**Kick-off: observation quadcopter with an octagonal tower body**

Survey and rescue crews need an electric quadcopter that two people can carry to a site by van. The body is an upright eight-sided tower. We plan 100 a year.

**Flight**
- Payload 4 kg, up to 250 mm tall, hung under the body. Existing payloads have four M3 screws on 100 x 40 mm.
- Take-off mass with payload below 25 kg, the limit of our operating class.
- Hover at least 18 minutes with the camera alone and 14 minutes with full payload.
- Full thrust at least twice the loaded weight.
- Everything, turning rotors included, within a circle of 2.2 m.

**Handling**
- Packed, it fits a case of 500 x 500 x 1,400 mm inside, with nothing taken off.
- One person makes it ready without tools.
- Batteries are changed in the field without disturbing other equipment.
- Landings at 3 g with payload, shared by all supports.

**Camera and radio**
- Stabilised picture with a level horizon, from straight down to 20° above level, and 120° to each side.
- Our ground station uses 868 MHz for telemetry and 2.4 GHz for video.
- It holds its heading beside steel structures, where a compass misreads.
- Navigation lights show from below.

**Safety and weather**
- The crew can cut all drives at the craft and by radio, even if the flight controller hangs. Arming needs a separate, deliberate act.
- Light rain and dust, -10 to 40 °C.

**Making it**

We assemble in house. Our shop and regular suppliers cover casting, moulding, composites, machining, forging, sheet metal, extrusion, printing, electronics, springs and surface treatment.

# The design

## What the flight targets ask of the rotors

I budget 17 kg with batteries. A piece-by-piece estimate comes nearer 19.4 kg, so I size for 19.4 + 4 = 23.4 kg, or 230 N.

- **Thrust:** 135 N per rotor gives 540 N, 2.3 times the weight.
- **Landing:** 3 x 230 / 4 is about 170 N per foot.
- **Hover:** four 762 mm rotors sweep 1.82 m². At 190 N the ideal power is 1.24 kW. With an assumed overall efficiency of 0.56 that is 2.2 kW, or 50 A at 44.4 V. The payload raises it to about 65 A.
- **Energy:** two 22.2 V, 22 Ah packs hold 977 Wh. Using 80% gives 21 minutes, or 16 with payload.

The motors stand 605 mm from the centre. Tips reach 605 + 381 = 986 mm, and neighbouring discs clear each other by 94 mm.

## Packing a two-metre craft into a half-metre case

| Choice | Taken | Alternative, and why it loses |
|---|---|---|
| Rotor | 762 mm, folding blades | 610 mm needs 1.25 times the hover power: 17 minutes |
| Arm fold | Down | Sideways, the pods reach 0.5 m from the centre. Upward, thrust tries to fold the arm |
| Legs | Spread 50° from upright, folding inward 38° | Fixed at this spread, the feet stand on a diagonal of 1,045 mm |
| Camera place | On the front face | Under the floor it competes with the payload |
| First gimbal axis | Roll | Yaw first keeps the horizon at every pan, but needs an overhead bracket; the horizon verdict overrules this |
| Body | Screwed sheet on corner strips | A one-piece shell gives no removable faces for wiring |

Folded arms hang outside the folded legs, so the legs fold first. The blades lie along the arms. The pack is about 390 mm square and 1,215 mm tall.

## A tower that carries loads at two levels

The tower is 192 mm across flats. The legs join between floor and battery tray, the arms between two 3 mm decks. At each joint a 10 mm backing block stands behind the panel and is screwed to the plates above and below.

Full thrust makes 135 x 0.509 = 69 N m at an arm's face. Across the 121 mm between decks, that is a couple of 0.57 kN. The packs stand upright between the levels, behind a rear door, in a channel with two straps.

## The arm lock

The tube is carbon, 35 x 32 mm. At its clamp it sees 135 x 0.376 = 51 N m, or 40 MPa on 1,268 mm³.

The fold has a 5 mm pin, 13 mm below the axis. A union collar with an M44 x 1.5 thread draws the butt faces together. Thrust presses their upper edge shut, so it cannot fold the arm even with a slack collar. The collar's thinnest wall is 2.3 mm; 59 N m gives 16 MPa there.

Hand tightening at about 3 N m gives only some 0.4 kN of preload. Under thrust the lower edge therefore unloads, and collar and pin carry the pull. Stiffness and fretting need testing.

## Landing on a leaning leg

170 N at a lever of 408 mm puts 69 N m on the leg's pivot. The socket's tail takes it on a ledge about 20 mm above the pivot: 3.5 kN. The pin beside the tail only keeps the leg from folding. The 20 x 18 mm carbon tube sees 228 MPa just beyond its bonded ferrule.

## Rotors and gimbal: torque needed and given

| Axis | Needs | Has |
|---|---|---|
| Rotor, loaded hover | 2.3 N m | 2.5 N m rated |
| Rotor, full thrust | 58 A x 0.095 = 5.5 N m | 6 N m peak |
| Gimbal roll | 0.2 kg x an assumed 5 mm off balance = 0.01 N m | 0.02 N m rated, 0.037 peak |
| Gimbal yaw, pitch | Inertia and a smaller imbalance | The same motor |

Each rotor is a direct-drive outrunner on two 6001 bearings. Both its torque margins are under a tenth and rest on the assumed efficiency; at 25 kg the hover takes all 2.5 N m. Torque and winding heat must be measured before release, and a larger motor chosen if they fall short. Two rotors are of the opposite hand, so that the craft can hold a heading. A 63 g blade with its mass centred near 0.168 m pulls 2.15 kN at 4,300 rpm. Its eye has 111 mm² of net section: 19 MPa. A steel sleeve held in both hub and top plate takes this in double shear.

The gimbal floats on four gel bushes; how steady the picture is in flight is to be tested. Its roll motor is sunk into the front panel, so that camera and pitch motor pass in front of it.

## Pieces and processes for 100 craft

| Pieces | Material | Process, and what it asks |
|---|---|---|
| Panels, floor, lid, tray, door, guide | 5052-H32, 1.5 to 2 mm | Laser, some bent: flat blanks, inside radii of one thickness. The louvred rear panel is punched |
| Decks, backing blocks | 6061-T6, 3 and 10 mm | Laser, blocks then tapped |
| Corner strips | 6063-T6 | One 135° profile, sawn and tapped |
| Arm flange, root, socket | 7075-T6 | Turned, then milled |
| Lock collar | 6061-T6 | Turned; bore and thread in one chucking |
| Pod base, clamp cap, hub, leg joints | 6061-T6 | Milled: rounded pocket corners |
| Motor shaft, blade sleeves | Stainless 303 | Turned |
| Gimbal links, camera shells, mast fittings | PA12 | Powder printing: curved ducts and open cups |
| Feet | EPDM | Moulded, parted at the equator |
| Power and regulator boards | FR4 | Bought to drawing, varnished |

Stators, magnet rings, blades, tubes, bearings, packs, radios and connectors are bought.

## Power and leads through the folds

Full thrust draws about 230 A. The power switch is rated 300 A and the board's terminals 320 A. The packs' connectors bear 110 A continuously and 300 A at peak, so full thrust is for bursts only. Each arm takes two power leads and a signal lead through its hollow joint. Folding lengthens their path by about 13 x π/2 = 20 mm, which waves in the tube supply. Four 0.9 mm leads serve the gimbal; three pass through hollow motor shafts.

One button toggles the power switch. The modem opens it through a separate input. A second button permits arming.

## Building it with three faces open

1. Join floor, the legs' backing blocks, tray and battery guide; add the posts with the leg joints.
2. Lower in the power deck, then the avionics deck.
3. Fit front panel and lid.
4. Plug in and screw on each wired arm.
5. Close the three open faces; fit legs and gimbal.
6. Strap in the packs, hang the door, fit the propellers.

Those three faces also come off for service; two of them have a corner strap to unscrew first.

## Verdict against the brief

The model that follows still lacks the stand, the gimbal with yaw first, the off switch outside the blades' circle and the strap round the folded arms; all four hold up its release.

| Target | Verdict |
|---|---|
| Payload: 4 kg, 250 mm, M3 on 100 x 40 | Met: nuts in the floor, 331 mm above ground. At 3 g each bears 29 N, 41 mm from the nearest block screw; that bends a 30 mm strip of the 2 mm floor to 60 MPa, against a yield of 193 |
| Below 25 kg | 21 kg on budget, 23.4 kg by the higher estimate; to be weighed |
| Hover 18 and 14 minutes | 21 and 16 estimated; to be tested |
| Thrust twice the weight | 2.3 calculated; to be tested |
| 2.2 m circle | Met: 1.97 m |
| Case | Met: about 390 x 390 x 1,215 mm. Two people carry 9.7 kg each plus half the case, whose mass is to be worked out |
| Ready without tools | **Missed** for one person: collars and pins need no tool, but 19.4 kg in one hand could drop on the other while the legs are spread, so a stand must carry the tower, its height and footing to be worked out; whether one person can lift the craft onto it and off is to be tested |
| Battery change | Own door, with an opening 241 mm high for packs of 206, and own plugs; the latch has a 26 mm wing for the fingers, as a slotted one would need a coin. The front plug sits about 100 mm inside, above the opening: whether a hand can pull it there is to be tested, and the socket moved if not |
| 3 g landing | To be tested, the leg tube first |
| Camera tilt and pan | 25° above level, 150° each way with roll first; to be worked out again with yaw first |
| Level horizon over the whole pan | **Missed** beyond about 65°: roll and pitch become parallel at 90°, so the craft must turn. Yaw must come first; its overhead bracket's stiffness and mass are to be worked out |
| Radio bands | Modem and video link have the right bands, but one type of whip serves both: its bands must be specified, or two types chosen; range to be tested |
| Heading beside steel | Two satellite antennas 128 mm apart; to be tested |
| Lights from below | Clear ring under each pod; to be tested |
| Cut-off and arming | **Missed** at the craft: the front button is reached past turning blades, and the legs stand under them too, so an off switch that is worked from outside the blades' circle must be added; its place is to be worked out, and its reach and its clearance from the blades are to be tested. Separate inputs are provided for the radio cut-off and for arming; to be tested |
| Rain, dust, temperature | Tape, louvres and varnish; to be tested |

Other trade-offs: the legs enter the picture when the camera looks down to the side, or level beyond about 90° of pan. Can the buyer accept that the craft must then turn, so that the camera looks ahead? Folded arms hang by their weight, without a clip, and could swing onto hands when the craft is tilted. A hook-and-loop strap of 25 x 1,500 mm, which isn't in the model yet, must therefore lie in the case; it is closed round all four tubes, above the camera and inside the folded blades, where the way round is 1,150 mm. With four rotors, the loss of one ends controlled flight. A falling craft can kill, so the manual must forbid flight over people; whether rescue work allows that has to be asked of the buyer. All that is added to the craft shares the 1.6 kg left below 25 kg, at which the loaded hover falls to about 14.4 minutes.

design.py (build123d, millimetres) builds the pieces and their assembly, and ends with product, the parts list, where each made piece names the folder of its shop programs. Its other words: bodies: what moves as one, the first standing still; joins: how the copies of a body hold; joints: a tree, each at 0 in the pose drawn; stops: copies that meet at the end of a range; couples: gears, screws, belts and cables; cables: drawn only; order: each copy with the way it comes from, and how far; show: about six seconds of the product at work; carries: the load of its use; yearly: how many are made in a year; spec: the ratings, loads, sizes and flows of such a product; drives: what moves each axis; tools: tool points with their payload; balances: it walks, flies, swims or balances; tolerances: datums, sizes and fits that matter, by piece. Part 1 of 4:

FILE: design.py
"""Quadcopter with an octagonal tower, folding arms and legs, and a nose gimbal. The front looks along -y."""

import math
from collections import defaultdict, namedtuple

from build123d import *


# ---- Tower. Heights are from the ground; on a face, u runs to the right of its middle.
FLATS = 192
BASE_Z, TOP_Z = 331, 923
SKIN, PLATE, DECK, BLOCK = 1.5, 2, 3, 10  # sheet thicknesses
OUTER = FLATS / 2
INNER = OUTER - SKIN
CORNER = 22.5
SLANT = math.tan(math.radians(CORNER))
FACE_HALF = INNER * SLANT
SEAM = 0.1
EDGE_BREAK = 0.3  # on the cut edges of panels and door
FRONT, RIGHT, REAR, LEFT = 270, 0, 90, 180
FACES = range(0, 360, 45)
ARMS = {"front left": 225, "front right": 315, "rear right": 45, "rear left": 135}
REAR_FACES = (45, REAR, 135)
PANEL_Z = (BASE_Z + PLATE, TOP_Z - PLATE)
SCREW_U = 32.5
FOOT_ROWS = [(340, 340), (355, 355)]  # heights of a row's left and right screw
STRAP_ROW = (506, 516)
BAY_ROWS = [(425, 425), STRAP_ROW]
UPPER_ROWS = [(662, 662), (701, 701), (800, 790), (889, 889)]
SILL_ROW = (400, 400)
LID_SCREW_Z = 910
STRIP_LEG, STRIP_T = 10.5, 4.5
STRIP_Z = (334, 919)
STRAP_Z, STRAP_LEG = (501, 521), 16.5
STRAP_CORNERS = (202.5, 247.5, 292.5, 337.5)
DOOR_Z, DOOR_GAP, DOOR_SWING = (413, 652), 1, 227  # it folds back until the hinges' screw heads meet
HINGE_Z = (452, 600)
HINGE_L, HINGE_LEAF, HINGE_T, HINGE_KNUCKLE, HINGE_RISE = 40, 22, 2, 7, 4
HINGE_HOLE, HINGE_PITCH = 17, 28
HINGE_U = (OUTER + HINGE_RISE) * SLANT
LATCH_U, LATCH_Z, LATCH_D, LATCH_FLAT, LATCH_CAM = -12, 540, 16, 13.5, 23
BUTTON_Z = {"arming": 715, "power": 650}
BUTTON_FLANGE, BUTTON_PITCH, BUTTON_D, BUTTON_TRAVEL = 32, 22, 19.5, 2.5
PITCH = {2: 0.4, 2.5: 0.45, 3: 0.5, 4: 0.7, 5: 0.8}
CLEAR = {2: 2.4, 2.5: 2.9, 3: 3.4, 4: 4.5, 5: 5.5}
CLINCH_HOLE, TIGHT, LEAD_IN = 4.2, 0.02, 0.4
K5 = 0.005  # a bearing's journal over its bore

# ---- Frames and equipment inside the tower
TRAY_Z, POWER_DECK_Z, UPPER_DECK_Z = 409, 679, 803
BLOCK_HALF, BLOCK_SCREW_R, BLOCK_SCREW_U = 28.4, 89.2, 11
PACK = (91, 68, 206)
PACK_Z = TRAY_Z + PLATE + PLATE
GUIDE_Y, GUIDE_HALF, GUIDE_LIP, GUIDE_FOOT, GUIDE_SCREWS = -PACK[1] - PLATE, PACK[0] / 2 + 2, 24, 18, [(-15, -81), (15, -81)]
GUIDE_PAD, GUIDE_PAD_X = (16, 196), 32
BAND_Z, BAND_W, BAND_T = (470, 570), 25, 1.5
XT90, POLE = (10, 21), 5.45  # body and half the pin pitch of an arm's connector
QS8, PACK_POLE = (13, 26), 6.5  # those of a pack's
PACK_SOCKETS, SOCKET_EAR = [(64, -31), (64, 31)], 12
PACK_SOCKET_SCREWS = [(x + side * SOCKET_EAR, y) for x, y in PACK_SOCKETS for side in (-1, 1)]
POWER_BOARD_RISE, POWER_BOARD_R, BOARD_T = 25, 52, 2
POWER_BOARD_Z = POWER_DECK_Z + DECK + POWER_BOARD_RISE
POWER_BOARD_HOLES = [(44, 0), (0, 44), (-44, 0), (0, -44)]
ARM_SOCKET_R, ARM_PIN_R, ARM_PIN_HOLE = 33, 28.4, 3.8
MAIN_TERMINALS, TERMINAL, TERMINAL_PINS, TERMINAL_PITCH = [(-6, -11), (-6, 11)], (16, 16, 10), 6, 2.54
TERMINAL_PIN, TERMINAL_HOLE = 1.12, 1.5  # the square pins' corners cut into the holes' plating
SWITCH, SWITCH_HOLES = (70, 44, 16), (56, 32)
REGULATOR, REGULATOR_HOLES, REGULATOR_Y, REGULATOR_RISE = (84, 48), (76, 40), 56, 8
DAMPER_H, DAMPER_TAP, DAMPER_HOLES, CONTROLLER_TRAY = 10, 3.6, (84, 46), (96, 58)
CONTROLLER, CONTROLLER_HOLES = (68, 44, 16), (56, 32)
SHELF_RISE, SHELF_R, SHELF_HOLES = 45, 72, (132, 40)
SHELF_Z = UPPER_DECK_Z + DECK + SHELF_RISE
Module = namedtuple("Module", "size holes at")
VIDEO_LINK = Module((70, 44, 18), (60, 34), (0, 40))
MODEM = Module((50, 28, 13), (42, 20), (0, -8))
RECEIVER = Module((44, 30, 13), (36, 22), (0, -48))
GIMBAL_DRIVER = Module((46, 36, 12), (38, 28), (0, -40))
SIGNAL_WAY_R, TRUNK, PICTURE_WAY, BUTTON_WAY, WAY_HOLE = 66, (-78, 0), (78, 0), (-69, -18), 12
PAYLOAD_HOLES, VENT_W, VENT_PITCH = (100, 40), 4, 12
LOUVRE, LOUVRE_Z, LOUVRE_PITCH, LOUVRES = (54, 12, 6), 819, 17, 5

# ---- Lid
LID_FRAME_R, LID_TAB_W, LID_TAB_H = 90, 20, 18
WHIPS = [(-80, -19), (80, -19), (38, 79), (-38, 79)]
WHIP_H = 112
HELIX_AT, HELIX = (0, -74), (26, 56)
DOME_AT, DOME = (0, 54), (39, 33)
SMA, SMA_HOLE, SMA_NUT = 6.35, 6.5, 1.6  # SMA bulkhead, 1/4-36 UNS
MAST_Y, MAST_RAKE, MAST_D, MAST_SCREW = -21, 14, 8, 11
PUCK_Z, PUCK_D, PUCK_H = 1022, 68, 14
MAST_FOOT_T, MAST_HEAD_T = 6, 3

# ---- Arm. x runs out along it; the fold joint's pieces have their origin on the split.
ARM_Z, REACH, SPLIT_R = 716, 605, 171
FLANGE, FLANGE_T, FLANGE_PITCH = 50, 4, 41
PILOT_D, PILOT_L, SPIGOT_D, SPIGOT_L, FLANGE_BORE = 26, 5, 32, 32, 20
BLOCK_ROW_U, BLOCK_ROW_Z, BLOCK_TOP_SCREW_Z = 25, 761, 795
ROOT_D, ROOT_START = 38, OUTER + FLANGE_T - SPLIT_R
ROOT_SCREW_X = -51.5
LAND_D, WAY_D, FLARE_D, FLARE_RISE = 40, 15, 18, 2.5
# the collar is a union nut: its lip pulls on the root's shoulder, its thread on the socket, and the butt faces close between them
SHOULDER_D, SHOULDER_END, LOCK_D, LOCK_PITCH, LOCK_THREAD = 42, -10, 44, 1.5, (3, 12)
PIN_D, PIN_L, PIN_DROP, KNUCKLE_R, TONGUE, BUSH = 5, 24, 13, 6, 12, (7, 5)
FOLD_PLAY, FORK_DEPTH, FORK_FLOOR, KNUCKLE_BLEND = 0.15, 11, -3, 3.5
FOLD = 90
COLLAR_D, COLLAR_X = 49, (-25, 13)
COLLAR_LIP, COLLAR_RELIEF = 5, 3
LIP_END = COLLAR_X[0] + COLLAR_LIP
O_RING, GLAND_DEPTH = (37.5, 1.5), 1.33  # greased; it keeps the collar from creeping
COLLAR_RUN = COLLAR_X[0] - ROOT_SCREW_X - 3.8  # back to the head of the root's screw
SOCKET_D, SOCKET_END, CLAMP_X, CLAMP_D, RIDGE = 41, 58, 37, 42, (5, 25.5)
PINCH_X, PINCH_Z, PINCH_Y, PINCH_FAR, PINCH_SEAT = (42.5, 52.5), 21, 6, 8, 7
SLIT, SOCKET_SAW = 1.5, (25, (50, 36))  # saw's radius and centre
KEY_SCREW_X = 32
TUBE_D, TUBE_WALL, TUBE_X, TUBE_L = 35, 1.5, 14, 360

# ---- Motor pod; the origin is where the motor's axis crosses the arm's
POD_D, POD_FLOOR, POD_TOP, POD_CHAMFER = 90, -16, 9, 6
NECK_X, NECK_BLEND, CRADLE_X, CRADLE_FLOOR = -60, 28, -96, -19
EAR_X, EAR_Y, EAR_R, EAR_H, CLAMP_GAP = (-90.5, -78), 24, 4.5, 10, 1
CAP_BAND_X, CAP_BAND_D, CAP_TAIL_X = -72, 44, -48
POD_BORE, POD_MOUTH, POD_STEP, POD_POST_R, POD_POST, POD_POST_TOP = 83, 70, -11, 34, 11, 4
POD_SCREW_Z, POD_SCREW_ROOM, POD_KEY_X, POD_KEY_ANGLE = -6, 8, -78, 45
POD_LUG_R, POD_LUG, POD_FOOT_D, POD_FOOT_H = 30.5, 8, 69, 1.6  # the cover bears on four feet inside the light ring
POD_WAY_D, POD_WAY_Z, POD_BUSH = 16, -4, (13, 20)
LIGHT_D, COVER_D = 78, 76
ESC_D, ESC_SCREW_R, ESC_POLE, PHASE_X, PHASE_PITCH, PHASE_SOCKET = 52, 18, 6, 21, 5, 5
CARRIER_TOP, CARRIER_RECESS, LOWER_RACE, TOWER_D, TOWER_TOP, VENT_D, VENT_R = 10.5, 58, 6, 36, 37.5, 16, 30
RIM_RELIEF = 0.3  # the carrier seats on the four posts that its screws pass through; its rim stands clear of the pod's
CARRIER_RIM = POD_TOP + RIM_RELIEF
STATOR_D, STATOR_Z, STATOR_H, COIL_H, SLOTS, MAGNETS = 81, 15.5, 20, 3, 36, 40
BEARING, WAVE_H = (12, 28, 8), 1.4  # bearing 6001
RING_Z, RING_BORE = (11.5, 38), 86.6
BELL_RIM, BELL_TOP, BELL_UNDER, SHAFT_SEAT, SHAFT_HEAD = 41.5, 46.5, 40, 14, 16
HUB_L, HUB_W, HUB_T, HUB_DISC, HUB_SCREWS = 104, 24, 9.5, 44, (16, 31)
HUB_POST_X, HUB_POST_W, HUB_PAD_W, HUB_PAD_H, HUB_PLATE_T, CAP_STRIP = 24, 7, 20, 5.5, 4, (96, 15)
PIVOT_X, SLEEVE_D, SLEEVE_SINK, SHIM, ROOT_T = 40, 10, 6, 0.5, 8  # each sleeve is seated in hub and plate, and the cap shuts it in
BLADE_PLAY, DRAG_RING, DRAG_GROOVE = 0.3, (14, 2), (2.6, 1.2)  # a dry O-ring rubs on each root with 90 N, so that a folded blade stays
HUB_POST_H, HUB_POST_TAP = BLADE_PLAY + ROOT_T + SHIM, 12
BLADE_Z = BELL_TOP + HUB_T + BLADE_PLAY + ROOT_T / 2
BLADE_LAND, BLADE_DRAFT = 66, 2  # the radius at which the root's flat land ends
# radius; leading and trailing edge, across and in height; thickness; thickness at the edges
BLADE = [(51, 11.5, -11.5, 0, 0, 7, 5), (63, 17.8, -22, 0.4, -3, 6, 2.6),
         (77, 20, -30.5, 1.2, -7.2, 5.6, 1.5), (91, 20.8, -35.3, 1.8, -10.2, 4.8, 1.1), (105, 21, -37.5, 2.3, -12, 4.4, 1),
         (174, 20.2, -34.6, 2.9, -11.9, 4.2, 1), (243, 17.2, -27.6, 2.1, -9.1, 3.6, 1), (312, 13.9, -19.3, 1.2, -5.3, 2.8, 1),
         (381, 11, -11, 0.3, -1.7, 2, 1)]
BLADE_SPANS = [BLADE[:5], BLADE[4:]]  # shank, wing
AEROFOIL = [(0, 0), (0.06, 0.5), (0.18, 0.88), (0.34, 1), (0.55, 0.84), (0.78, 0.47), (1, 0)]  # share of the chord and of the thickness
ROTOR_ANGLE = {"front left": 96, "front right": 84, "rear right": 102, "rear left": 86}
CLOCKWISE = ("front right", "rear left")  # this pair is of the opposite hand, or the craft could not hold a heading
BLADE_SWING = 93  # until the root meets the hub's post

# ---- Leg; the origin is its pivot
LEG_LEAN, LEG_L, LEG_PIVOT_R, FOOT_D = 50, 533, 114, 50
LEG_PIVOT_Z = FOOT_D / 2 + LEG_L * math.cos(math.radians(LEG_LEAN))
LEG_FOLD = 38
LEG_D, LEG_WALL, LEG_SEAT, FOOT_SEAT = 20, 1, 6, 8
LEG_FLANGE, LEG_FLANGE_T, LEG_FLANGE_Z, LEG_PITCH = (52, 63), 3, 375, (43, 54)
LEG_BLOCK_W, KNUCKLE_W, LEG_PLAY, LEG_PIN_L = 42, 26, 0.15, 40
TAIL_HALF, TAIL_H, LOCK_PIN = 6.5, 23.5, (9.1, 18.5)
FOLDED_PIN_H = 14.5  # the same pin holds the folded leg, in a second hole behind the tail
FERRULE_BORE, FERRULE_L = 15, 55  # bonded into the tube's root, where the socket pries on it
BARREL_D, BARREL_X = 24, (6, 34)
LUG_X, LUG_DROP, LUG_W, LUG_SCREW = 23, 22, 14, (28.5, -17)
LEG_SAW = (22.5, (31, -28))  # saw's radius and centre

# ---- Gimbal; x runs forward from the front face, y to the right
GIMBAL_Z, GIMBAL_PITCH, GIMBAL_BASE_D, FLOAT = 375, 39, 63, 4.25
YAW_R, YAW_Z, TILT_Y, TILT_Z, CAMERA_Y = 167, 402, 17.5, 360, -9
DRIVE_D, DRIVE_L, DRIVE_ROOM, CUP_BACK, DRIVE_SCREW_R = 23, 16, 24.4, 7, 8.3
GIMBAL_HOLE, GIMBAL_SINK = 40, 3  # the roll drive floats in a hole of the panel, so that camera and pitch drive pass in front of it
ROLL_R = OUTER - GIMBAL_SINK + CUP_BACK + DRIVE_L
GROMMET_HOLE, GROMMET_BORE, GROMMET_D, GROMMET_LIP = 6, 4, 9, 5  # of soft gel: the gimbal rocks on them at about 12 Hz
SPACER_BORE, SPACER_L, SPACER_FLANGE = 3.2, SKIN + 2 * FLOAT, (6, 0.8)  # the flange bears on the gimbal's printed base
MINI_BEARING, MINI_POST, MINI_DISC, MINI_WAY = (5, 8, 2.5), 11, 3, 3  # bearing MR85
MINI_PLAY, DUCT, DUCT_BEND, DUCT_Z, CUP_LID_D = 0.02, 4, 4.5, -2.6, 25.4
ENCODER_T, ENCODER_SEAT, ENCODER_PORT = 1, 3, (-7, 0, -2)
# a finger on each drive's output runs in a recess of its cup, whose ends stop it
Swing = namedtuple("Swing", "range cup_end finger_at clock")
ROLL, YAW, TILT = Swing((-45, 45), 7.5, 0, 0), Swing((-150, 150), 11, 0, 90), Swing((-25, 115), 11.5, 270, 0)
FINGER_R, FINGER_ARC, FINGER_L = 14, 30, 2.5
ROLL_CUP_D, ROLL_CAP_D, YAW_CUP_D, YAW_CAP_D, TILT_CUP_D = 36, 38, 32, 28, 29
CAMERA_R, CAMERA_EQUATOR, CAMERA_WAIST = 24.5, -1, (17.5, -27)
CAMERA_NOSE, CAMERA_WALL, WINDOW_D, WINDOW_Z = -31, 2, 28, -29.5
CAMERA_SCREWS = [(-8, 16), (8, 16), (-12.5, -20), (12.5, -20)]
SENSOR, LENS_D, SENSOR_EARS, SENSOR_EAR_T = (22, 22, 24), 16, [(-15.5, -4), (15.5, -4)], 2.5

LOW = (Align.CENTER, Align.CENTER, Align.MIN)
HIGH = (Align.CENTER, Align.CENTER, Align.MAX)
UP, DOWN = (0, 0, 1), (0, 0, -1)
Drilling = namedtuple("Drilling", "at along d depth tap blind sink", defaults=(False, False, 0))
TAP_RUN_OUT = 1.5


def turn(angle, x, y=0):
    """The point (x, y) turned about the origin."""
    c, s = math.cos(math.radians(angle)), math.sin(math.radians(angle))
    return (x * c - y * s, x * s + y * c)


def grid(pitch, centre=(0, 0)):
    return [(centre[0] + i * pitch[0] / 2, centre[1] + j * pitch[1] / 2) for i in (-1, 1) for j in (-1, 1)]


def ring_of(radius, count, start=0):
    return [turn(start + 360 * k / count, radius) for k in range(count)]


def outline(points, plane=Plane.XY):
    """A sketch through points; a third number rounds that corner."""
    area = sum(a[0] * b[1] - a[1] * b[0] for a, b in zip(points, [*points[1:], points[0]]))
    with BuildSketch(plane) as sketch:
        Polygon(*[p[:2] for p in (points if area > 0 else points[::-1])], align=None)
        for x, y, radius in (p for p in points if len(p) > 2):
            fillet(sketch.vertices().sort_by_distance((x, y, 0))[0], radius)
    return sketch.sketch


def half_section(points, axis=Axis.Z):
    """The sketch of a turned piece from (diameter, place along the axis)."""
    return outline([(d / 2, a) for d, a in points], Plane.XZ) if axis == Axis.Z else outline([(a, d / 2) for d, a in points])


def bore(d, start, end, lead=(0.5, 0.5)):
    """Profile of a bore with a lead-in at each end; start lies below end."""
    return [*[(d + 2 * lead[0], start)] * bool(lead[0]), (d, start + lead[0]), (d, end - lead[1]), *[(d + 2 * lead[1], end)] * bool(lead[1])]


def seat(d, start, end, lead=(0.5, 0.5)):
    """Profile of an outside diameter with a chamfer at each end."""
    return [*[(d - 2 * lead[0], start)] * bool(lead[0]), (d, start + lead[0]), (d, end - lead[1]), *[(d - 2 * lead[1], end)] * bool(lead[1])]


def turned(profiles, axis=Axis.Z):
    """The section between an outer and an inner profile, both rising along the axis."""
    outside, inside = profiles
    return half_section(outside + (inside or [(0, outside[0][1]), (0, outside[-1][1])])[::-1], axis)


def drill(holes):
    """Cuts drilled, tapped and countersunk holes in the part being built."""
    tools = []
    for hole in holes:
        mouth = [(hole.sink, 0), (hole.d, (hole.sink - hole.d) / 2)] if hole.sink else [(hole.d, 0)]
        end = [(hole.d, hole.depth), (0, hole.depth)]
        if hole.blind:
            core, deep = hole.d - PITCH[hole.d], hole.depth + TAP_RUN_OUT
            end = [(hole.d, hole.depth), (core, hole.depth), (core, deep), (0, deep + 0.3 * core)]
        with BuildPart() as tool:
            revolve(half_section([(0, 0), *mouth, *end]), Axis.Z)
        tools.append(Plane(hole.at, z_dir=hole.along) * tool.part)
    add(tools, mode=Mode.SUBTRACT)


def holes(d, points):
    """Round holes in the sketch being built."""
    with Locations(*points):
        Circle(d / 2, mode=Mode.SUBTRACT)


def octagon(apothem, radius=0):
    return outline([(*turn(a, apothem, apothem * SLANT), *[radius] * bool(radius)) for a in FACES])


def stadium(length, width):
    with BuildSketch() as sketch:
        SlotOverall(length, width)
    return sketch.sketch


# ---- Tower skin. A panel's origin is the middle of its lower edge, on its inner face.
def row_points(rows):
    return [(side * SCREW_U, z) for row in rows for side, z in zip((-1, 1), row)]


LID_POINT = [(0, LID_SCREW_Z)]
LOWER_POINTS = row_points(FOOT_ROWS + BAY_ROWS)
UPPER_POINTS = row_points(UPPER_ROWS) + LID_POINT
FLANGE_POINTS = grid((FLANGE_PITCH, FLANGE_PITCH), (0, ARM_Z))
BLOCK_POINTS = [(-BLOCK_ROW_U, BLOCK_ROW_Z), (BLOCK_ROW_U, BLOCK_ROW_Z)]
LEG_POINTS = grid(LEG_PITCH, (0, LEG_FLANGE_Z))
GIMBAL_POINTS = grid((GIMBAL_PITCH, GIMBAL_PITCH), (0, GIMBAL_Z))
BUTTON_POINTS = [p for z in BUTTON_Z.values() for p in grid((BUTTON_PITCH, BUTTON_PITCH), (0, z))]
HINGE_HEIGHTS = [z + side * HINGE_PITCH / 2 for z in HINGE_Z for side in (-1, 1)]
ARM_HOLES = [(CLEAR[4], FLANGE_POINTS), (CLEAR[3], BLOCK_POINTS), (CLEAR[5], [(0, BLOCK_TOP_SCREW_Z)]), (PILOT_D + 0.4, [(0, ARM_Z)])]
UPPER_Z = (DOOR_Z[1] + DOOR_GAP, PANEL_Z[1])
SILL_Z = (PANEL_Z[0], DOOR_Z[0] - DOOR_GAP)


def panel(span, screws, *others):
    with BuildPart() as part:
        with BuildSketch():
            Rectangle(2 * (FACE_HALF - SEAM), span[1] - span[0], align=(Align.CENTER, Align.MIN))
            for d, points in ((CLEAR[3], screws), *others):
                holes(d, [(u, z - span[0]) for u, z in points])
        extrude(amount=SKIN)
    return part.part


def make_front_panel():
    return panel(PANEL_Z, LOWER_POINTS + UPPER_POINTS, (CLINCH_HOLE, BUTTON_POINTS), (BUTTON_D, [(0, z) for z in BUTTON_Z.values()]),
                 (GROMMET_HOLE, GIMBAL_POINTS), (GIMBAL_HOLE, [(0, GIMBAL_Z)]))


def make_arm_panel():
    return panel(PANEL_Z, LOWER_POINTS + UPPER_POINTS, *ARM_HOLES, (CLEAR[4], LEG_POINTS))


def make_hinge_panel():
    return panel(PANEL_Z, LOWER_POINTS + UPPER_POINTS, (CLINCH_HOLE, [(HINGE_HOLE - HINGE_U, z) for z in HINGE_HEIGHTS]))


def make_side_panel():
    return panel(PANEL_Z, LOWER_POINTS + UPPER_POINTS)


def make_upper_arm_panel():
    return panel(UPPER_Z, UPPER_POINTS, *ARM_HOLES)


UPPER_REAR_LOUVRES = [(0, LOUVRE_Z + k * LOUVRE_PITCH - UPPER_Z[0]) for k in range(LOUVRES)]


def louvre_hood():
    length, width, height = LOUVRE
    with BuildPart() as hood:
        extrude(outline([(-width / 2, 0), (width / 2, 0), (-width / 2, height)], Plane.YZ), length / 2, both=True)
        extrude(outline([(-length / 2, 0), (length / 2, 0), (0, length / 2)], Plane.XZ), width, both=True, mode=Mode.INTERSECT)
    return hood.part


def make_upper_rear_panel():  # warm air leaves through louvres that open downward and shed the rain
    hood = louvre_hood()
    with BuildPart() as part:
        add(panel(UPPER_Z, UPPER_POINTS))
        for z, mode in ((SKIN, Mode.ADD), (0, Mode.SUBTRACT)):
            with Locations(*[(x, y, z) for x, y in UPPER_REAR_LOUVRES]):
                add(hood, mode=mode)
    return part.part


def make_leg_panel():
    return panel(SILL_Z, row_points(FOOT_ROWS) + row_points([SILL_ROW])[1:], (CLEAR[4], LEG_POINTS))


def make_sill_panel():
    return panel(SILL_Z, row_points(FOOT_ROWS + [SILL_ROW]))


def bent_wall(apothem, faces, start, end):
    """Section of a sheet that wraps neighbouring faces, from u = start on the first to u = end on the last."""
    def side(r, radius):
        return [turn(faces[0], r, start), *[(*turn(a, r, r * SLANT), radius) for a in faces[:-1]], turn(faces[-1], r, end)]
    return outline(side(apothem, SKIN) + side(apothem + SKIN, 2 * SKIN)[::-1])


DOOR_HALF = FACE_HALF - 0.6


def make_door():  # wraps the three rear faces; the origin is on the tower's axis
    with BuildPart() as door:
        extrude(bent_wall(INNER, REAR_FACES, -DOOR_HALF, DOOR_HALF), DOOR_Z[1] - DOOR_Z[0])
        with BuildSketch(Plane(Rot(0, 0, REAR_FACES[2]) * Plane.YZ.offset(INNER).location)):
            with Locations(*[(HINGE_U - HINGE_HOLE, z - DOOR_Z[0]) for z in HINGE_HEIGHTS]):
                Circle(CLINCH_HOLE / 2)
        with BuildSketch(Plane(Rot(0, 0, REAR_FACES[0]) * Plane.YZ.offset(INNER).location)):
            add(latch_hole().moved(Pos(LATCH_U, LATCH_Z - DOOR_Z[0])))
        extrude(amount=2 * SKIN, both=True, mode=Mode.SUBTRACT)
    return door.part


def latch_hole(play=0.2):
    with BuildSketch() as hole:
        Circle((LATCH_D + play) / 2)
        Rectangle(2 * LATCH_D, LATCH_FLAT + play, mode=Mode.INTERSECT)
    return hole.sketch


def corner_holes(rows, apothem, thickness, base, **kind):
    """Holes in both legs of a piece on a corner; x runs out through the corner."""
    return [Drilling((*turn(side * CORNER, apothem, -side * SCREW_U), z - base), (*turn(side * CORNER, -1), 0), depth=thickness, **kind)
            for row in rows for side, z in zip((1, -1), row)]


STRAP_HOLES = corner_holes([STRAP_ROW], OUTER + SKIN, SKIN, STRAP_Z[0], d=CLEAR[3])
STRAP_END = OUTER * SLANT - STRAP_LEG


def make_corner_strap():
    with BuildPart() as strap:
        extrude(bent_wall(OUTER, (-CORNER, CORNER), STRAP_END, -STRAP_END), STRAP_Z[1] - STRAP_Z[0])
        drill(STRAP_HOLES)
    return strap.part


# ---- Tower frame
STRIP_END = FACE_HALF - STRIP_LEG
STRIP_SECTION = [turn(-CORNER, INNER, STRIP_END), turn(-CORNER, INNER, FACE_HALF), turn(CORNER, INNER, -STRIP_END),
                 turn(CORNER, INNER - STRIP_T, -STRIP_END), turn(-CORNER, INNER - STRIP_T, (INNER - STRIP_T) * SLANT), turn(-CORNER, INNER - STRIP_T, STRIP_END)]
Strip = namedtuple("Strip", "span rows")
LONG_STRIP = Strip(STRIP_Z, FOOT_ROWS + BAY_ROWS + UPPER_ROWS)
UPPER_STRIP = Strip((UPPER_Z[0], STRIP_Z[1]), UPPER_ROWS)
SILL_STRIP = Strip((STRIP_Z[0], SILL_Z[1]), FOOT_ROWS + [SILL_ROW])


def strip_holes(strip):
    return corner_holes(strip.rows, INNER, STRIP_T, strip.span[0], d=3, tap=True)


def corner_strip(strip):
    with BuildPart() as part:
        extrude(outline(STRIP_SECTION), strip.span[1] - strip.span[0])
        drill(strip_holes(strip))
    return part.part


def make_long_strip():
    return corner_strip(LONG_STRIP)


def make_upper_strip():
    return corner_strip(UPPER_STRIP)


def make_sill_strip():
    return corner_strip(SILL_STRIP)


BLOCK_SCREWS = [turn(a, BLOCK_SCREW_R, side * BLOCK_SCREW_U) for a in ARMS.values() for side in (-1, 1)]


def bulkhead():
    """An octagon that clears the panels, notched round the corner strips."""
    edge, notch, u = INNER - 0.2, INNER - STRIP_T - 0.3, STRIP_END - 0.3
    with BuildSketch() as plate:
        add(outline([turn(a, *p) for a in FACES for p in ((notch, -u), (edge, -u), (edge, u), (notch, u), (notch, notch * SLANT))]))
        holes(CLEAR[3], BLOCK_SCREWS)
    return plate.sketch


def module_points(module):
    return grid(module.holes, module.at)


def make_floor():
    with BuildPart() as floor:
        with BuildSketch():
            add(octagon(OUTER, 1))
            holes(CLEAR[3], BLOCK_SCREWS + module_points(GIMBAL_DRIVER))
            holes(CLINCH_HOLE, grid(PAYLOAD_HOLES))  # a payload is screwed on from below
            with Locations((0, 35)), GridLocations(VENT_PITCH, 0, 7, 1):  # air comes in here
                SlotOverall(50, VENT_W, 90, mode=Mode.SUBTRACT)
        extrude(amount=PLATE)
    return floor.part


def make_battery_tray():
    with BuildPart() as tray:
        with BuildSketch():
            add(bulkhead())
            holes(CLEAR[3], GUIDE_SCREWS)
            holes(WAY_HOLE, [TRUNK, PICTURE_WAY])
            with GridLocations(PACK[0] + 23, 0, 2, 1):  # air passes beside the packs
                SlotOverall(70, 14, 90, mode=Mode.SUBTRACT)
        extrude(amount=PLATE)
    return tray.part


def make_battery_pad():
    with BuildPart() as pad:
        with BuildSketch():
            RectangleRounded(PACK[0] - 4, 2 * PACK[1] - 6, 5)
        extrude(amount=PLATE)
    return pad.part


def make_guide_pad():
    with BuildPart() as pad:
        with BuildSketch():
            RectangleRounded(*GUIDE_PAD, 3)
        extrude(amount=PLATE)
    return pad.part


POWER_DECK_WAYS = [TRUNK, PICTURE_WAY, BUTTON_WAY]
UPPER_DECK_WAYS = [TRUNK, PICTURE_WAY, *ring_of(SIGNAL_WAY_R, 4, 45)]


def make_power_deck():
    with BuildPart() as deck:
        with BuildSketch():
            add(bulkhead())
            holes(CLEAR[3], POWER_BOARD_HOLES + GUIDE_SCREWS + PACK_SOCKET_SCREWS)
            holes(64, [(0, 0)])
            with Locations(*PACK_SOCKETS):
                RectangleRounded(*(size + 0.8 for size in QS8), 1, mode=Mode.SUBTRACT)  # QS8 panel socket
            with Locations((0, 70)):
                SlotOverall(56, 24, mode=Mode.SUBTRACT)
            holes(WAY_HOLE, POWER_DECK_WAYS)
        extrude(amount=DECK)
    return deck.part


def make_upper_deck():
    with BuildPart() as deck:
        with BuildSketch():
            add(bulkhead())
            holes(CLEAR[3], grid(SWITCH_HOLES) + grid(DAMPER_HOLES) + grid(SHELF_HOLES) + grid(REGULATOR_HOLES, (0, REGULATOR_Y)))
            holes(WAY_HOLE, UPPER_DECK_WAYS)
            with Locations((0, -62), (0, REGULATOR_Y)):
                SlotOverall(54, 28, mode=Mode.SUBTRACT)
        extrude(amount=DECK)
    return deck.part


def make_controller_tray():
    with BuildPart() as tray:
        with BuildSketch():
            RectangleRounded(*CONTROLLER_TRAY, 6)
            holes(CLEAR[3], grid(DAMPER_HOLES) + grid(CONTROLLER_HOLES))
            SlotOverall(42, 24, mode=Mode.SUBTRACT)
        extrude(amount=PLATE)
    return tray.part


def make_radio_shelf():
    with BuildPart() as shelf:
        with BuildSketch():
            add(octagon(SHELF_R, 6))
            holes(CLEAR[3], grid(SHELF_HOLES) + [p for m in (VIDEO_LINK, MODEM, RECEIVER) for p in module_points(m)])
            with Locations((-50, -8), (50, -8)):
                SlotOverall(70, 20, 90, mode=Mode.SUBTRACT)
        extrude(amount=PLATE)
    return shelf.part


def block_holes(span, face_holes):
    """Tapped holes of a backing block: in both ends for the plates, and through its face."""
    z = BLOCK - (INNER - BLOCK_SCREW_R)
    ends = [Drilling((side * BLOCK_SCREW_U, y, z), (0, way, 0), 3, 7, tap=True, blind=True) for side in (-1, 1) for y, way in ((0, 1), (span[1] - span[0], -1))]
    return ends + [Drilling((u, height - span[0], BLOCK), DOWN, d, BLOCK, tap=True) for d, points in face_holes for u, height in points]


ARM_BLOCK_Z, LEG_BLOCK_Z = (POWER_DECK_Z + DECK, UPPER_DECK_Z), (PANEL_Z[0], TRAY_Z)
ARM_BACKING_HOLES = block_holes(ARM_BLOCK_Z, [(4, FLANGE_POINTS), (3, BLOCK_POINTS), (5, [(0, BLOCK_TOP_SCREW_Z)])])
LEG_BACKING_HOLES = block_holes(LEG_BLOCK_Z, [(4, LEG_POINTS)])


def arm_backing_blank():
    with BuildSketch() as blank:
        Rectangle(2 * BLOCK_HALF - 0.4, ARM_BLOCK_Z[1] - ARM_BLOCK_Z[0], align=(Align.CENTER, Align.MIN))
        holes(PILOT_D + 0.4, [(0, ARM_Z - ARM_BLOCK_Z[0])])
        with Locations((0, 765 - ARM_BLOCK_Z[0])):
            RectangleRounded(36, 42, 6, mode=Mode.SUBTRACT)
    return blank.sketch


def make_arm_backing():
    with BuildPart() as block:
        extrude(arm_backing_blank(), BLOCK)
        drill(ARM_BACKING_HOLES)
    return block.part


def leg_backing_blank():
    height = LEG_BLOCK_Z[1] - LEG_BLOCK_Z[0]
    with BuildSketch() as blank:
        with Locations((0, height / 2)):
            Rectangle(2 * BLOCK_HALF - 0.4, height)
            RectangleRounded(32, 52, 6, mode=Mode.SUBTRACT)
    return blank.sketch


def make_leg_backing():
    with BuildPart() as block:
        extrude(leg_backing_blank(), BLOCK)
        drill(LEG_BACKING_HOLES)
    return block.part


GUIDE_H, GUIDE_FOOT_W, GUIDE_END = POWER_DECK_Z - TRAY_Z - PLATE, 50, 6
GUIDE_WINDOWS = [(44, 50, 40), (44, 50, 110), (44, 30, 190), (30, 28, BUTTON_Z["power"] - TRAY_Z - PLATE)]  # width, height, middle


def guide_openings():
    """Windows in the guide's back, and notches that let the straps lie on the packs."""
    with BuildSketch() as openings:
        for w, h, z in GUIDE_WINDOWS:
            with Locations((0, z)):
                RectangleRounded(w, h, 6)
        with Locations(*[(side * (PACK[0] / 2 + 25), z - TRAY_Z - PLATE) for side in (-1, 1) for z in BAND_Z]):
            RectangleRounded(50, BAND_W + 2, 1)
    return openings.sketch


def make_battery_guide():  # an upright channel that the packs are strapped into; the origin is on the tray's middle
    back, lip, r, big = GUIDE_Y - SKIN, GUIDE_Y + GUIDE_LIP, SKIN, 2 * SKIN
    with BuildPart() as guide:
        channel = [(-GUIDE_HALF, lip), (-GUIDE_HALF, GUIDE_Y, r), (GUIDE_HALF, GUIDE_Y, r), (GUIDE_HALF, lip),
                   (GUIDE_HALF + SKIN, lip), (GUIDE_HALF + SKIN, back, big), (-GUIDE_HALF - SKIN, back, big), (-GUIDE_HALF - SKIN, lip)]
        extrude(outline(channel, Plane.XY.offset(GUIDE_END)), GUIDE_H - 2 * GUIDE_END)
        toe = GUIDE_Y - GUIDE_FOOT
        feet = [(toe, 0), (GUIDE_Y, 0, big), (GUIDE_Y, GUIDE_H, big), (toe, GUIDE_H),
                (toe, GUIDE_H - SKIN), (back, GUIDE_H - SKIN, r), (back, SKIN, r), (toe, SKIN)]
        extrude(outline(feet, Plane.YZ), GUIDE_FOOT_W / 2, both=True)
        extrude(Plane.XZ.offset(-lip) * guide_openings(), GUIDE_LIP + SKIN, mode=Mode.SUBTRACT)
        drill([Drilling((x, y, 0), UP, CLINCH_HOLE, GUIDE_H) for x, y in GUIDE_SCREWS])
    return guide.part


GIMBAL_BACKING_HOLES = [Drilling((x, y, DECK), DOWN, 3, DECK, tap=True) for x, y in grid((GIMBAL_PITCH, GIMBAL_PITCH))]


def gimbal_backing_blank():
    with BuildSketch() as blank:
        RectangleRounded(GIMBAL_PITCH + 11, GIMBAL_PITCH + 11, 5)
        holes(30, [(0, 0)])
    return blank.sketch


def make_gimbal_backing():
    with BuildPart() as plate:
        extrude(gimbal_backing_blank(), DECK)
        drill(GIMBAL_BACKING_HOLES)
    return plate.part


def make_power_board():
    with BuildPart() as board:
        with BuildSketch():
            add(octagon(POWER_BOARD_R))
            holes(3.2, POWER_BOARD_HOLES)
            holes(ARM_PIN_HOLE, [turn(a, ARM_PIN_R, side * POLE) for a in ARMS.values() for side in (-1, 1)])
            with Locations(*MAIN_TERMINALS), GridLocations(TERMINAL_PITCH, TERMINAL_PITCH, TERMINAL_PINS, TERMINAL_PINS):
                Circle(TERMINAL_HOLE / 2, mode=Mode.SUBTRACT)
        extrude(amount=BOARD_T)
    return board.part


def make_regulator_board():
    with BuildPart() as board:
        with BuildSketch():
            Rectangle(*REGULATOR)
            holes(3.2, grid(REGULATOR_HOLES))
        extrude(amount=BOARD_T)
    return board.part


# ---- Lid
AERIALS = [*WHIPS, HELIX_AT, DOME_AT]
MAST_POINTS = [(-MAST_SCREW, MAST_Y), (MAST_SCREW, MAST_Y)]


def make_lid():
    with BuildPart() as lid:
        with BuildSketch():
            add(octagon(OUTER, 1))
            holes(SMA_HOLE, AERIALS)
            holes(WAY_HOLE, [(0, MAST_Y)])
            holes(CLEAR[3], MAST_POINTS)
        extrude(amount=PLATE)
    return lid.part


def lid_frame_web():
    with BuildSketch() as web:
        add(octagon(LID_FRAME_R))
        holes(SMA_HOLE, AERIALS)
        holes(WAY_HOLE, [(0, MAST_Y)])
        holes(CLINCH_HOLE, MAST_POINTS)
        holes(46, [(-45, 30), (45, 30)])
        holes(38, [(-42, -44), (42, -44)])
    return web.sketch


def make_lid_frame():  # lies under the lid; its eight tabs take the panels' top screws
    tab = [(LID_FRAME_R - 1, 0), (INNER, 0, 2 * SKIN), (INNER, -LID_TAB_H), (INNER - SKIN, -LID_TAB_H), (INNER - SKIN, -SKIN, SKIN), (LID_FRAME_R - 1, -SKIN)]
    with BuildPart() as frame:
        extrude(lid_frame_web(), -SKIN)
        one = extrude(outline(tab, Plane.XZ), LID_TAB_W / 2, both=True, mode=Mode.PRIVATE)
        with PolarLocations(0, 8):
            add(one)
        drill([Drilling((*turn(a, INNER), LID_SCREW_Z - PANEL_Z[1]), (*turn(a, -1), 0), CLINCH_HOLE, SKIN) for a in FACES])
    return frame.part


MAST_SINK, MAST_COLLAR = 2, 14
MAST_L = round((PUCK_Z - TOP_Z) / math.cos(math.radians(MAST_RAKE))) - 2 * MAST_SINK
PUCK_Y = MAST_Y + (PUCK_Z - TOP_Z) * math.tan(math.radians(MAST_RAKE))


def mast_fitting(plate, thickness, wall):
    """A plate with a raked socket for the mast."""
    with BuildPart() as fitting:
        with Locations(Rot(-MAST_RAKE, 0, 0)):
            Cylinder(MAST_D / 2 + wall, 2 * (thickness + MAST_COLLAR))
        split(bisect_by=Plane.XY)
        extrude(plate, thickness)
        with Locations(Rot(-MAST_RAKE, 0, 0)):
            Cylinder(MAST_D / 2 - 1, 60, mode=Mode.SUBTRACT)
            with Locations((0, 0, MAST_SINK - 0.2)):
                Cylinder(MAST_D / 2 + 0.1, 40, align=LOW, mode=Mode.SUBTRACT)
        drill([Drilling((side * MAST_SCREW, 0, 0), UP, CLEAR[3], thickness) for side in (-1, 1)])
    return fitting.part


def make_mast_foot():
    with BuildPart() as foot:
        add(mast_fitting(stadium(32, 15), MAST_FOOT_T, 2.8))
        with BuildSketch():  # a spigot that lines the cable's way through the lid
            Circle(WAY_HOLE / 2 - 0.2)
            Circle(MAST_D / 2, mode=Mode.SUBTRACT)
        extrude(amount=-PLATE - SKIN - 1)
    return foot.part


def make_mast_head():
    return mast_fitting(stadium(32, 22), MAST_HEAD_T, 1.8)


# ---- Arm
FLANGE_BAR = 68
FLANGE_TURNED = (seat(PILOT_D, -PILOT_L, 0, (0.5, 0)) + seat(FLANGE_BAR, 0, FLANGE_T, (0, 0)) + seat(SPIGOT_D - 0.06, FLANGE_T, FLANGE_T + SPIGOT_L, (0, 1)),
                 bore(FLANGE_BORE, -PILOT_L, FLANGE_T + SPIGOT_L, (1, 1)))
ROOT_SCREW_AT = SPLIT_R + ROOT_SCREW_X - OUTER
FLANGE_HOLES = [Drilling((FLANGE_T, y, z), (-1, 0, 0), CLEAR[4], FLANGE_T) for y, z in grid((FLANGE_PITCH, FLANGE_PITCH))]
FLANGE_TAP = [Drilling((ROOT_SCREW_AT, 0, SPIGOT_D / 2), DOWN, 4, 7, tap=True)]


def flange_outline():
    with BuildSketch(Plane.YZ) as square:
        RectangleRounded(FLANGE, FLANGE, 5)
    return square.sketch


def make_arm_flange():  # the origin is on the panel's outer face
    with BuildPart() as flange:
        revolve(turned(FLANGE_TURNED, Axis.X), Axis.X)
        extrude(flange_outline(), FLANGE, both=True, mode=Mode.INTERSECT)
        drill(FLANGE_HOLES + FLANGE_TAP)
    return flange.part


ROOT_BORE_END, ROOT_HOLLOW = ROOT_START + SPIGOT_L + 1, -18
HOLLOW_D, FUNNEL = 25, 3  # a drill and its point lead the cables into the way
ROOT_TURNED = (seat(ROOT_D, ROOT_START, LIP_END, (1, 0)) + seat(SHOULDER_D, LIP_END, SHOULDER_END, (0.3, 1)) + [(LAND_D, KNUCKLE_R + 0.5)],
               bore(SPIGOT_D, ROOT_START, ROOT_BORE_END, (0.5, 0)) + [(30, ROOT_BORE_END), (30, ROOT_HOLLOW), (HOLLOW_D, ROOT_HOLLOW), (WAY_D, ROOT_HOLLOW + FUNNEL), (WAY_D, KNUCKLE_R + 0.5)])
ROOT_HOLE = [Drilling((ROOT_SCREW_X, 0, ROOT_D / 2), DOWN, CLEAR[4], 4)]
FOLD_FAR = 24


def way_flare(way):
    """A countersink in the butt face keeps the cables off the way's upper edge; below, they lie on the round knuckle."""
    return [Drilling((0, 0, FLARE_RISE), (way, 0, 0), 10, 5, sink=FLARE_D)]


def knuckle_side(way):
    """Side view of one half of the fold joint: the butt face, and the knuckle that reaches across the split by way (1 or -1)."""
    low, blend = -PIN_DROP - KNUCKLE_R, KNUCKLE_BLEND
    rise = math.sqrt((KNUCKLE_R + blend) ** 2 - blend ** 2)
    touch = (way * blend * KNUCKLE_R / (KNUCKLE_R + blend), rise * KNUCKLE_R / (KNUCKLE_R + blend) - PIN_DROP)
    with BuildSketch(Plane.XZ) as side:
        with BuildLine():
            Polyline((0, low), (-way * 8, low - 3), (-way * 80, low - 3), (-way * 80, FOLD_FAR + 4), (0, FOLD_FAR + 4), (0, rise - PIN_DROP))
            TangentArc((0, rise - PIN_DROP), touch, tangent=(0, -1))
            ThreePointArc(touch, (way * KNUCKLE_R, -PIN_DROP), (0, low))
        make_face()
    return side.sketch


def knuckle_waste(way):
    with BuildPart() as waste:
        with Locations((way * 2, 0, 0)):
            Box(16, 2 * FOLD_FAR, 2 * FOLD_FAR)
        extrude(knuckle_side(way), FOLD_FAR + 1, both=True, mode=Mode.SUBTRACT)
    return waste.part


def fork_slot():
    half = TONGUE / 2 + FOLD_PLAY
    return outline([(-FORK_DEPTH, -half, 3.5), (12, -half), (12, half), (-FORK_DEPTH, half, 3.5)], Plane.XY.offset(FORK_FLOOR))


def make_arm_root():
    with BuildPart() as root:
        revolve(turned(ROOT_TURNED, Axis.X), Axis.X)
        add(knuckle_waste(1), mode=Mode.SUBTRACT)
        extrude(fork_slot(), -FOLD_FAR, mode=Mode.SUBTRACT)
        drill(ROOT_HOLE + way_flare(-1) + [Drilling((0, -FOLD_FAR, -PIN_DROP), (0, 1, 0), PIN_D - TIGHT, 2 * FOLD_FAR)])
    return root.part


GLAND_X, GLAND_W = COLLAR_X[0] + COLLAR_LIP / 2, 2.1
COLLAR_THREAD, COLLAR_BORE = (LOCK_THREAD[0] - 3, COLLAR_X[1]), LOCK_D - LOCK_PITCH
COLLAR_GROOVES = [(ROOT_D + 2 * GLAND_DEPTH, GLAND_X - GLAND_W / 2, GLAND_X + GLAND_W / 2), (LOCK_D + 0.4, COLLAR_THREAD[0] - COLLAR_RELIEF, COLLAR_THREAD[0])]
COLLAR_TURNED = (seat(COLLAR_D, *COLLAR_X, (1, 1)),
                 bore(ROOT_D + 0.2, COLLAR_X[0], LIP_END, (0.4, 0)) + bore(COLLAR_BORE, LIP_END, COLLAR_THREAD[0], (0, 0)) + bore(LOCK_D, *COLLAR_THREAD, (0, 0.2)))


def make_lock_collar():
    with BuildPart() as collar:
        revolve(turned(COLLAR_TURNED, Axis.X), Axis.X)
        for d, start, end in COLLAR_GROOVES:
            revolve(half_section([(0, start), (d, start), (d, end), (0, end)], Axis.X), Axis.X, mode=Mode.SUBTRACT)
    return collar.part


SOCKET_BAR = 53
SOCKET_TURNED = (seat(LAND_D, -KNUCKLE_R - 0.5, LOCK_THREAD[0], (0, 0)) + seat(LOCK_D, *LOCK_THREAD, (1, 0))
                 + [(SOCKET_D, LOCK_THREAD[1] + 1.6), (SOCKET_D, CLAMP_X), (SOCKET_BAR, CLAMP_X), (SOCKET_BAR, SOCKET_END)],
                 [(WAY_D, -KNUCKLE_R - 0.5), (WAY_D, TUBE_X - 2 - FUNNEL), (HOLLOW_D, TUBE_X - 2), (HOLLOW_D, TUBE_X)] + bore(TUBE_D + 0.05, TUBE_X, SOCKET_END, (0, 0.5)))
KEY_HOLES = [Drilling((KEY_SCREW_X, side * SOCKET_D / 2, 0), (0, -side, 0), 3, 4, tap=True) for side in (-1, 1)]


def cross_hole(x, z, d, width):
    """A hole along y with a lead-in at both ends."""
    return [Drilling((x, side * width / 2, z), (0, -side, 0), d, width / 2, sink=d + 2 * LEAD_IN) for side in (-1, 1)]


def cheek_relief():
    """Side view of the room for the fork's cheeks; its upright face is the stop of the folded arm."""
    reach = KNUCKLE_R + FOLD_PLAY
    return outline([(-9, -FOLD_FAR), (reach, -FOLD_FAR), (reach, 4.4 - PIN_DROP, KNUCKLE_BLEND), (-9, reach + 13.4 - PIN_DROP)], Plane.XZ)


def clamp_ridge():
    r, (half, top) = CLAMP_D / 2, RIDGE
    foot = turn(math.degrees(math.atan2(top, half) - math.acos(r / math.hypot(half, top))), r)
    with BuildSketch(Plane.YZ.offset(CLAMP_X)) as ridge:
        with BuildLine():
            Polyline(foot, (half, top), (-half, top), (-foot[0], foot[1]))
            ThreePointArc((-foot[0], foot[1]), (0, -r), foot)
        make_face()
    return ridge.sketch


def make_arm_socket():
    with BuildPart() as socket:
        revolve(turned(SOCKET_TURNED, Axis.X), Axis.X)
        with BuildSketch(Plane.YZ.offset(CLAMP_X)):
            Circle(SOCKET_BAR)
            add(Plane.YZ.offset(CLAMP_X).to_local_coords(clamp_ridge()), mode=Mode.SUBTRACT)
        extrude(amount=SOCKET_END, mode=Mode.SUBTRACT)
        add(knuckle_waste(-1), mode=Mode.SUBTRACT)
        for side in (-1, 1):
            extrude(Pos(0, side * TONGUE / 2, 0) * cheek_relief(), FOLD_FAR, dir=(0, side, 0), mode=Mode.SUBTRACT)
        drill([Drilling((x, y, PINCH_Z), (0, way, 0), d, 16) for x in PINCH_X for d, y, way in ((PINCH_SEAT, PINCH_Y, 1), (CLEAR[3], 0, 1), (3, 0, -1), (PINCH_SEAT, -PINCH_FAR, -1))])
        drill(KEY_HOLES + way_flare(1) + cross_hole(0, -PIN_DROP, BUSH[0], TONGUE))
        with Locations(Plane.XZ), Locations(SOCKET_SAW[1]):
            Cylinder(SOCKET_SAW[0], SLIT, mode=Mode.SUBTRACT)
    return socket.part


# ---- Motor pod
POSTS, POD_LUGS = ring_of(POD_POST_R, 4, 45), ring_of(POD_LUG_R, 4)
EARS = [(x, side * EAR_Y) for x in EAR_X for side in (-1, 1)]
CRADLE_R = SOCKET_D / 2
EAR_TAPS = [Drilling((x, y, -CLAMP_GAP / 2), DOWN, 4, EAR_H - CLAMP_GAP / 2, tap=True) for x, y in EARS]
POD_KEY_WAY = (0, *turn(POD_KEY_ANGLE, 1))
POD_KEY = Drilling((POD_KEY_X, *turn(POD_KEY_ANGLE, -CRADLE_R)), POD_KEY_WAY, 3, 4, tap=True)  # its screw enters the tube, and sets the motor upright
POD_WAY_END = -POD_BORE / 2 + 3
COVER_Z = POD_FLOOR - POD_FOOT_H - DECK


def pod_lugs():
    with BuildSketch() as lugs, PolarLocations(POD_LUG_R + 10, 4):
        SlotCenterToCenter(20, POD_LUG)
    return lugs.sketch


def pod_feet():
    with BuildSketch() as feet:
        add(pod_lugs())
        Circle(POD_FOOT_D / 2, mode=Mode.INTERSECT)
    return feet.sketch

def pod_room(d):
    """Plan of the room inside the pod, round the motor's four posts and, in the mouth, the cover's four lugs."""
    with BuildSketch() as room:
        Circle(d / 2)
        with PolarLocations(POD_POST_R + 10, 4, 45):
            SlotCenterToCenter(20, POD_POST, mode=Mode.SUBTRACT)
        if d == POD_MOUTH:
            add(pod_lugs(), mode=Mode.SUBTRACT)
        offset(amount=-4.5)
        offset(amount=4.5)
    return room.sketch


def drum_plan(start=NECK_X):
    with BuildSketch() as plan:
        Circle(POD_D / 2)
        Rectangle(-start, 2 * CRADLE_R, align=(Align.MAX, Align.CENTER))
        fillet(plan.vertices().filter_by(lambda v: NECK_X < v.X < 0 and abs(v.Y) > 1), NECK_BLEND)
    return plan.sketch


def ear_plan(half, end):
    """Plan of the tube clamp: two screw bosses on each side."""
    out, notch = EAR_Y + EAR_R, sum(EAR_X) / 2
    side = [(CRADLE_X, out, EAR_R), (EAR_X[1] + 3.5, out, 3), (EAR_X[1] + 8, half, 4), (end, half)]
    with BuildSketch() as plan:
        add(outline(side + [(p[0], -p[1], *p[2:]) for p in side[::-1]]))
        holes(7, [(notch, out + 1), (notch, -out - 1)])
    return plan.sketch


def clamp_section(radius, way):
    """End view of the lower (way = -1) or upper half of the tube clamp."""
    with BuildSketch() as section:
        Circle(radius)
        Rectangle(2 * (EAR_Y + EAR_R) + 16, 2 * EAR_H)
        fillet(section.vertices().filter_by(lambda v: 1 < abs(v.X) < radius), 4.5)
        with Locations((0, way * CLAMP_GAP / 2)):
            Rectangle(80, 30, align=(Align.CENTER, Align.MIN if way > 0 else Align.MAX), mode=Mode.INTERSECT)
    return section.sketch


def make_pod_base():
    with BuildPart() as base:
        extrude(Pos(0, 0, POD_FLOOR) * drum_plan(), POD_TOP - POD_FLOOR)
        chamfer(base.edges().group_by(Axis.Z)[0].sort_by(Axis.X)[1:], POD_CHAMFER)
        with BuildPart():
            extrude(Plane.YZ.offset(CRADLE_X) * clamp_section(CRADLE_R, -1), NECK_X - CRADLE_X, dir=(1, 0, 0))
            extrude(ear_plan(CRADLE_R, NECK_X), CRADLE_FLOOR, mode=Mode.INTERSECT)
        drill([Drilling((CRADLE_X, 0, 0), (1, 0, 0), TUBE_D, NECK_X - CRADLE_X), Drilling((NECK_X, 0, POD_WAY_Z), (1, 0, 0), POD_WAY_D, POD_WAY_END - NECK_X)])
        extrude(Pos(0, 0, POD_FLOOR) * pod_room(POD_MOUTH), POD_TOP - POD_FLOOR, mode=Mode.SUBTRACT)
        extrude(Pos(0, 0, POD_FLOOR) * pod_feet(), -POD_FOOT_H)
        extrude(Pos(0, 0, POD_STEP) * pod_room(POD_BORE), POD_TOP - POD_STEP, mode=Mode.SUBTRACT)
        drill([Drilling((0, 0, POD_TOP), DOWN, POD_BORE, POD_TOP - POD_POST_TOP)])
        drill([Drilling((x, y, POD_SCREW_Z), way, d, 12) for way, d in ((UP, CLEAR[4]), (DOWN, POD_SCREW_ROOM)) for x, y in POSTS])
        drill(EAR_TAPS + [POD_KEY] + [Drilling((x, y, POD_STEP), DOWN, 3, 8, tap=True) for x, y in POD_LUGS])
    return base.part


CAP_END, CAP_TAIL_UNDER, CAP_BORE_END = NECK_X - 0.2, POD_TOP + 0.3, NECK_X + 0.3
CAP_TAIL_TIP = CAP_BAND_D - 2 * (CAP_TAIL_X - NECK_X) * math.tan(math.radians(30))


def make_clamp_cap():  # its tail closes the tube's mouth above the pod's neck
    with BuildPart() as cap:
        extrude(Plane.YZ.offset(CRADLE_X) * clamp_section(CRADLE_R, 1), CAP_BAND_X - CRADLE_X, dir=(1, 0, 0))
        extrude(Plane.YZ.offset(CAP_BAND_X) * clamp_section(CAP_BAND_D / 2, 1), CAP_END - CAP_BAND_X, dir=(1, 0, 0))
        extrude(ear_plan(CAP_BAND_D / 2 + 0.5, CAP_END), CAP_BAND_D, mode=Mode.INTERSECT)
        with BuildPart():
            revolve(half_section([(0, CAP_END), (CAP_BAND_D, CAP_END), (CAP_BAND_D, NECK_X), (CAP_TAIL_TIP, CAP_TAIL_X), (0, CAP_TAIL_X)], Axis.X), Axis.X)
            split(bisect_by=Plane.XY.offset(CAP_TAIL_UNDER))
        drill([Drilling((CRADLE_X, 0, 0), (1, 0, 0), TUBE_D, CAP_BORE_END - CRADLE_X)])
        drill([Drilling((x, y, 0), UP, CLEAR[4], CAP_BAND_D) for x, y in EARS])
    return cap.part


def make_light_ring():
    with BuildPart() as ring:
        with BuildSketch():
            Circle(LIGHT_D / 2)
            Circle(POD_MOUTH / 2, mode=Mode.SUBTRACT)
        extrude(amount=SKIN)
    return ring.part


ESC_POINTS = ring_of(ESC_SCREW_R, 3)
COVER_HOLES = [Drilling((x, y, 0), UP, CLEAR[3], DECK, sink=6.8) for x, y in POD_LUGS + ESC_POINTS]


def pod_cover_blank():
    """The turning bell draws air in through the slots, past the controller and the windings, and throws it out under its rim."""
    with BuildSketch() as blank:
        Circle(COVER_D / 2)
        with PolarLocations(POD_LUG_R - 1, 4, 45):
            SlotOverall(26, VENT_W, 90, mode=Mode.SUBTRACT)
    return blank.sketch


def make_pod_cover():  # takes the speed controller's heat and passes it on to the base's feet, through heat paste
    with BuildPart() as cover:
        extrude(pod_cover_blank(), DECK)
        drill(COVER_HOLES)
    return cover.part


UPPER_RACE = TOWER_TOP - BEARING[2]
CARRIER_TURNED = (seat(POD_BORE - 0.1, POD_POST_TOP, CARRIER_RIM, (0.5, 0)) + seat(POD_D, CARRIER_RIM, CARRIER_TOP, (0, 0.4)) + seat(TOWER_D + 4, CARRIER_TOP, STATOR_Z, (0, 0))
                  + seat(TOWER_D - 0.05, STATOR_Z, TOWER_TOP, (0, 0.6)),
                  bore(CARRIER_RECESS, POD_POST_TOP, LOWER_RACE, (0, 0)) + bore(BEARING[1] - TIGHT, LOWER_RACE, LOWER_RACE + BEARING[2], (0.4, 0))
                  + bore(23, LOWER_RACE + BEARING[2], UPPER_RACE - WAVE_H, (0, 0)) + bore(BEARING[1] + 0.01, UPPER_RACE - WAVE_H, TOWER_TOP, (0, 0.4)))
CARRIER_HOLES = [Drilling((x, y, POD_POST_TOP), UP, d, CARRIER_TOP - POD_POST_TOP, tap=d == 4) for d, points in ((4, POSTS), (VENT_D, ring_of(VENT_R, 4))) for x, y in points]


def make_stator_carrier():
    with BuildPart() as carrier:
        revolve(turned(CARRIER_TURNED), Axis.Z)
        drill(CARRIER_HOLES)
    return carrier.part


BELL_SKIRT = RING_Z[1] - 2
BELL_TURNED = (seat(RING_BORE - 0.05, BELL_SKIRT, RING_Z[1], (0.4, 0)) + [(POD_D, RING_Z[1]), (POD_D, BELL_RIM - 0.5), (POD_D - 3, BELL_RIM + 1), (HUB_DISC + 2, BELL_TOP)],
               [(RING_BORE - 3, BELL_SKIRT), (RING_BORE - 9, BELL_UNDER)] + bore(SHAFT_SEAT, BELL_UNDER, BELL_TOP, (0, 0.4)))
BELL_HOLES = [Drilling((x, y, BELL_TOP), DOWN, 3, BELL_TOP - BELL_UNDER, tap=True) for x, y in grid(HUB_SCREWS)]


def make_bell_cap():  # with shaft and magnet ring it is balanced to G 6.3, by putty in its hollow
    with BuildPart() as bell:
        revolve(turned(BELL_TURNED), Axis.Z)
        drill(BELL_HOLES)
    return bell.part


SHAFT_END, SHAFT_FIT, SHAFT_FIT_Z = LOWER_RACE + 0.3, SHAFT_SEAT + 0.04, (BELL_UNDER + BELL_TOP) / 2
SHAFT_TURNED = (seat(BEARING[0] + K5, SHAFT_END, TOWER_TOP, (0.5, 0)) + seat(SHAFT_FIT, TOWER_TOP, BELL_TOP, (0, 0)) + seat(SHAFT_HEAD - 0.05, BELL_TOP, BELL_TOP + 3, (0, 0.5)), [])
SHAFT_TAP = Drilling((0, 0, SHAFT_END), UP, 5, 11, tap=True, blind=True)


def make_motor_shaft():  # its head centres the propeller hub
    with BuildPart() as shaft:
        revolve(turned(SHAFT_TURNED), Axis.Z)
        drill([SHAFT_TAP])
    return shaft.part


def sleeve_profiles(outside, inside, length):
    return seat(outside, 0, length, (0.3, 0.3)), bore(inside, 0, length, (0, 0))
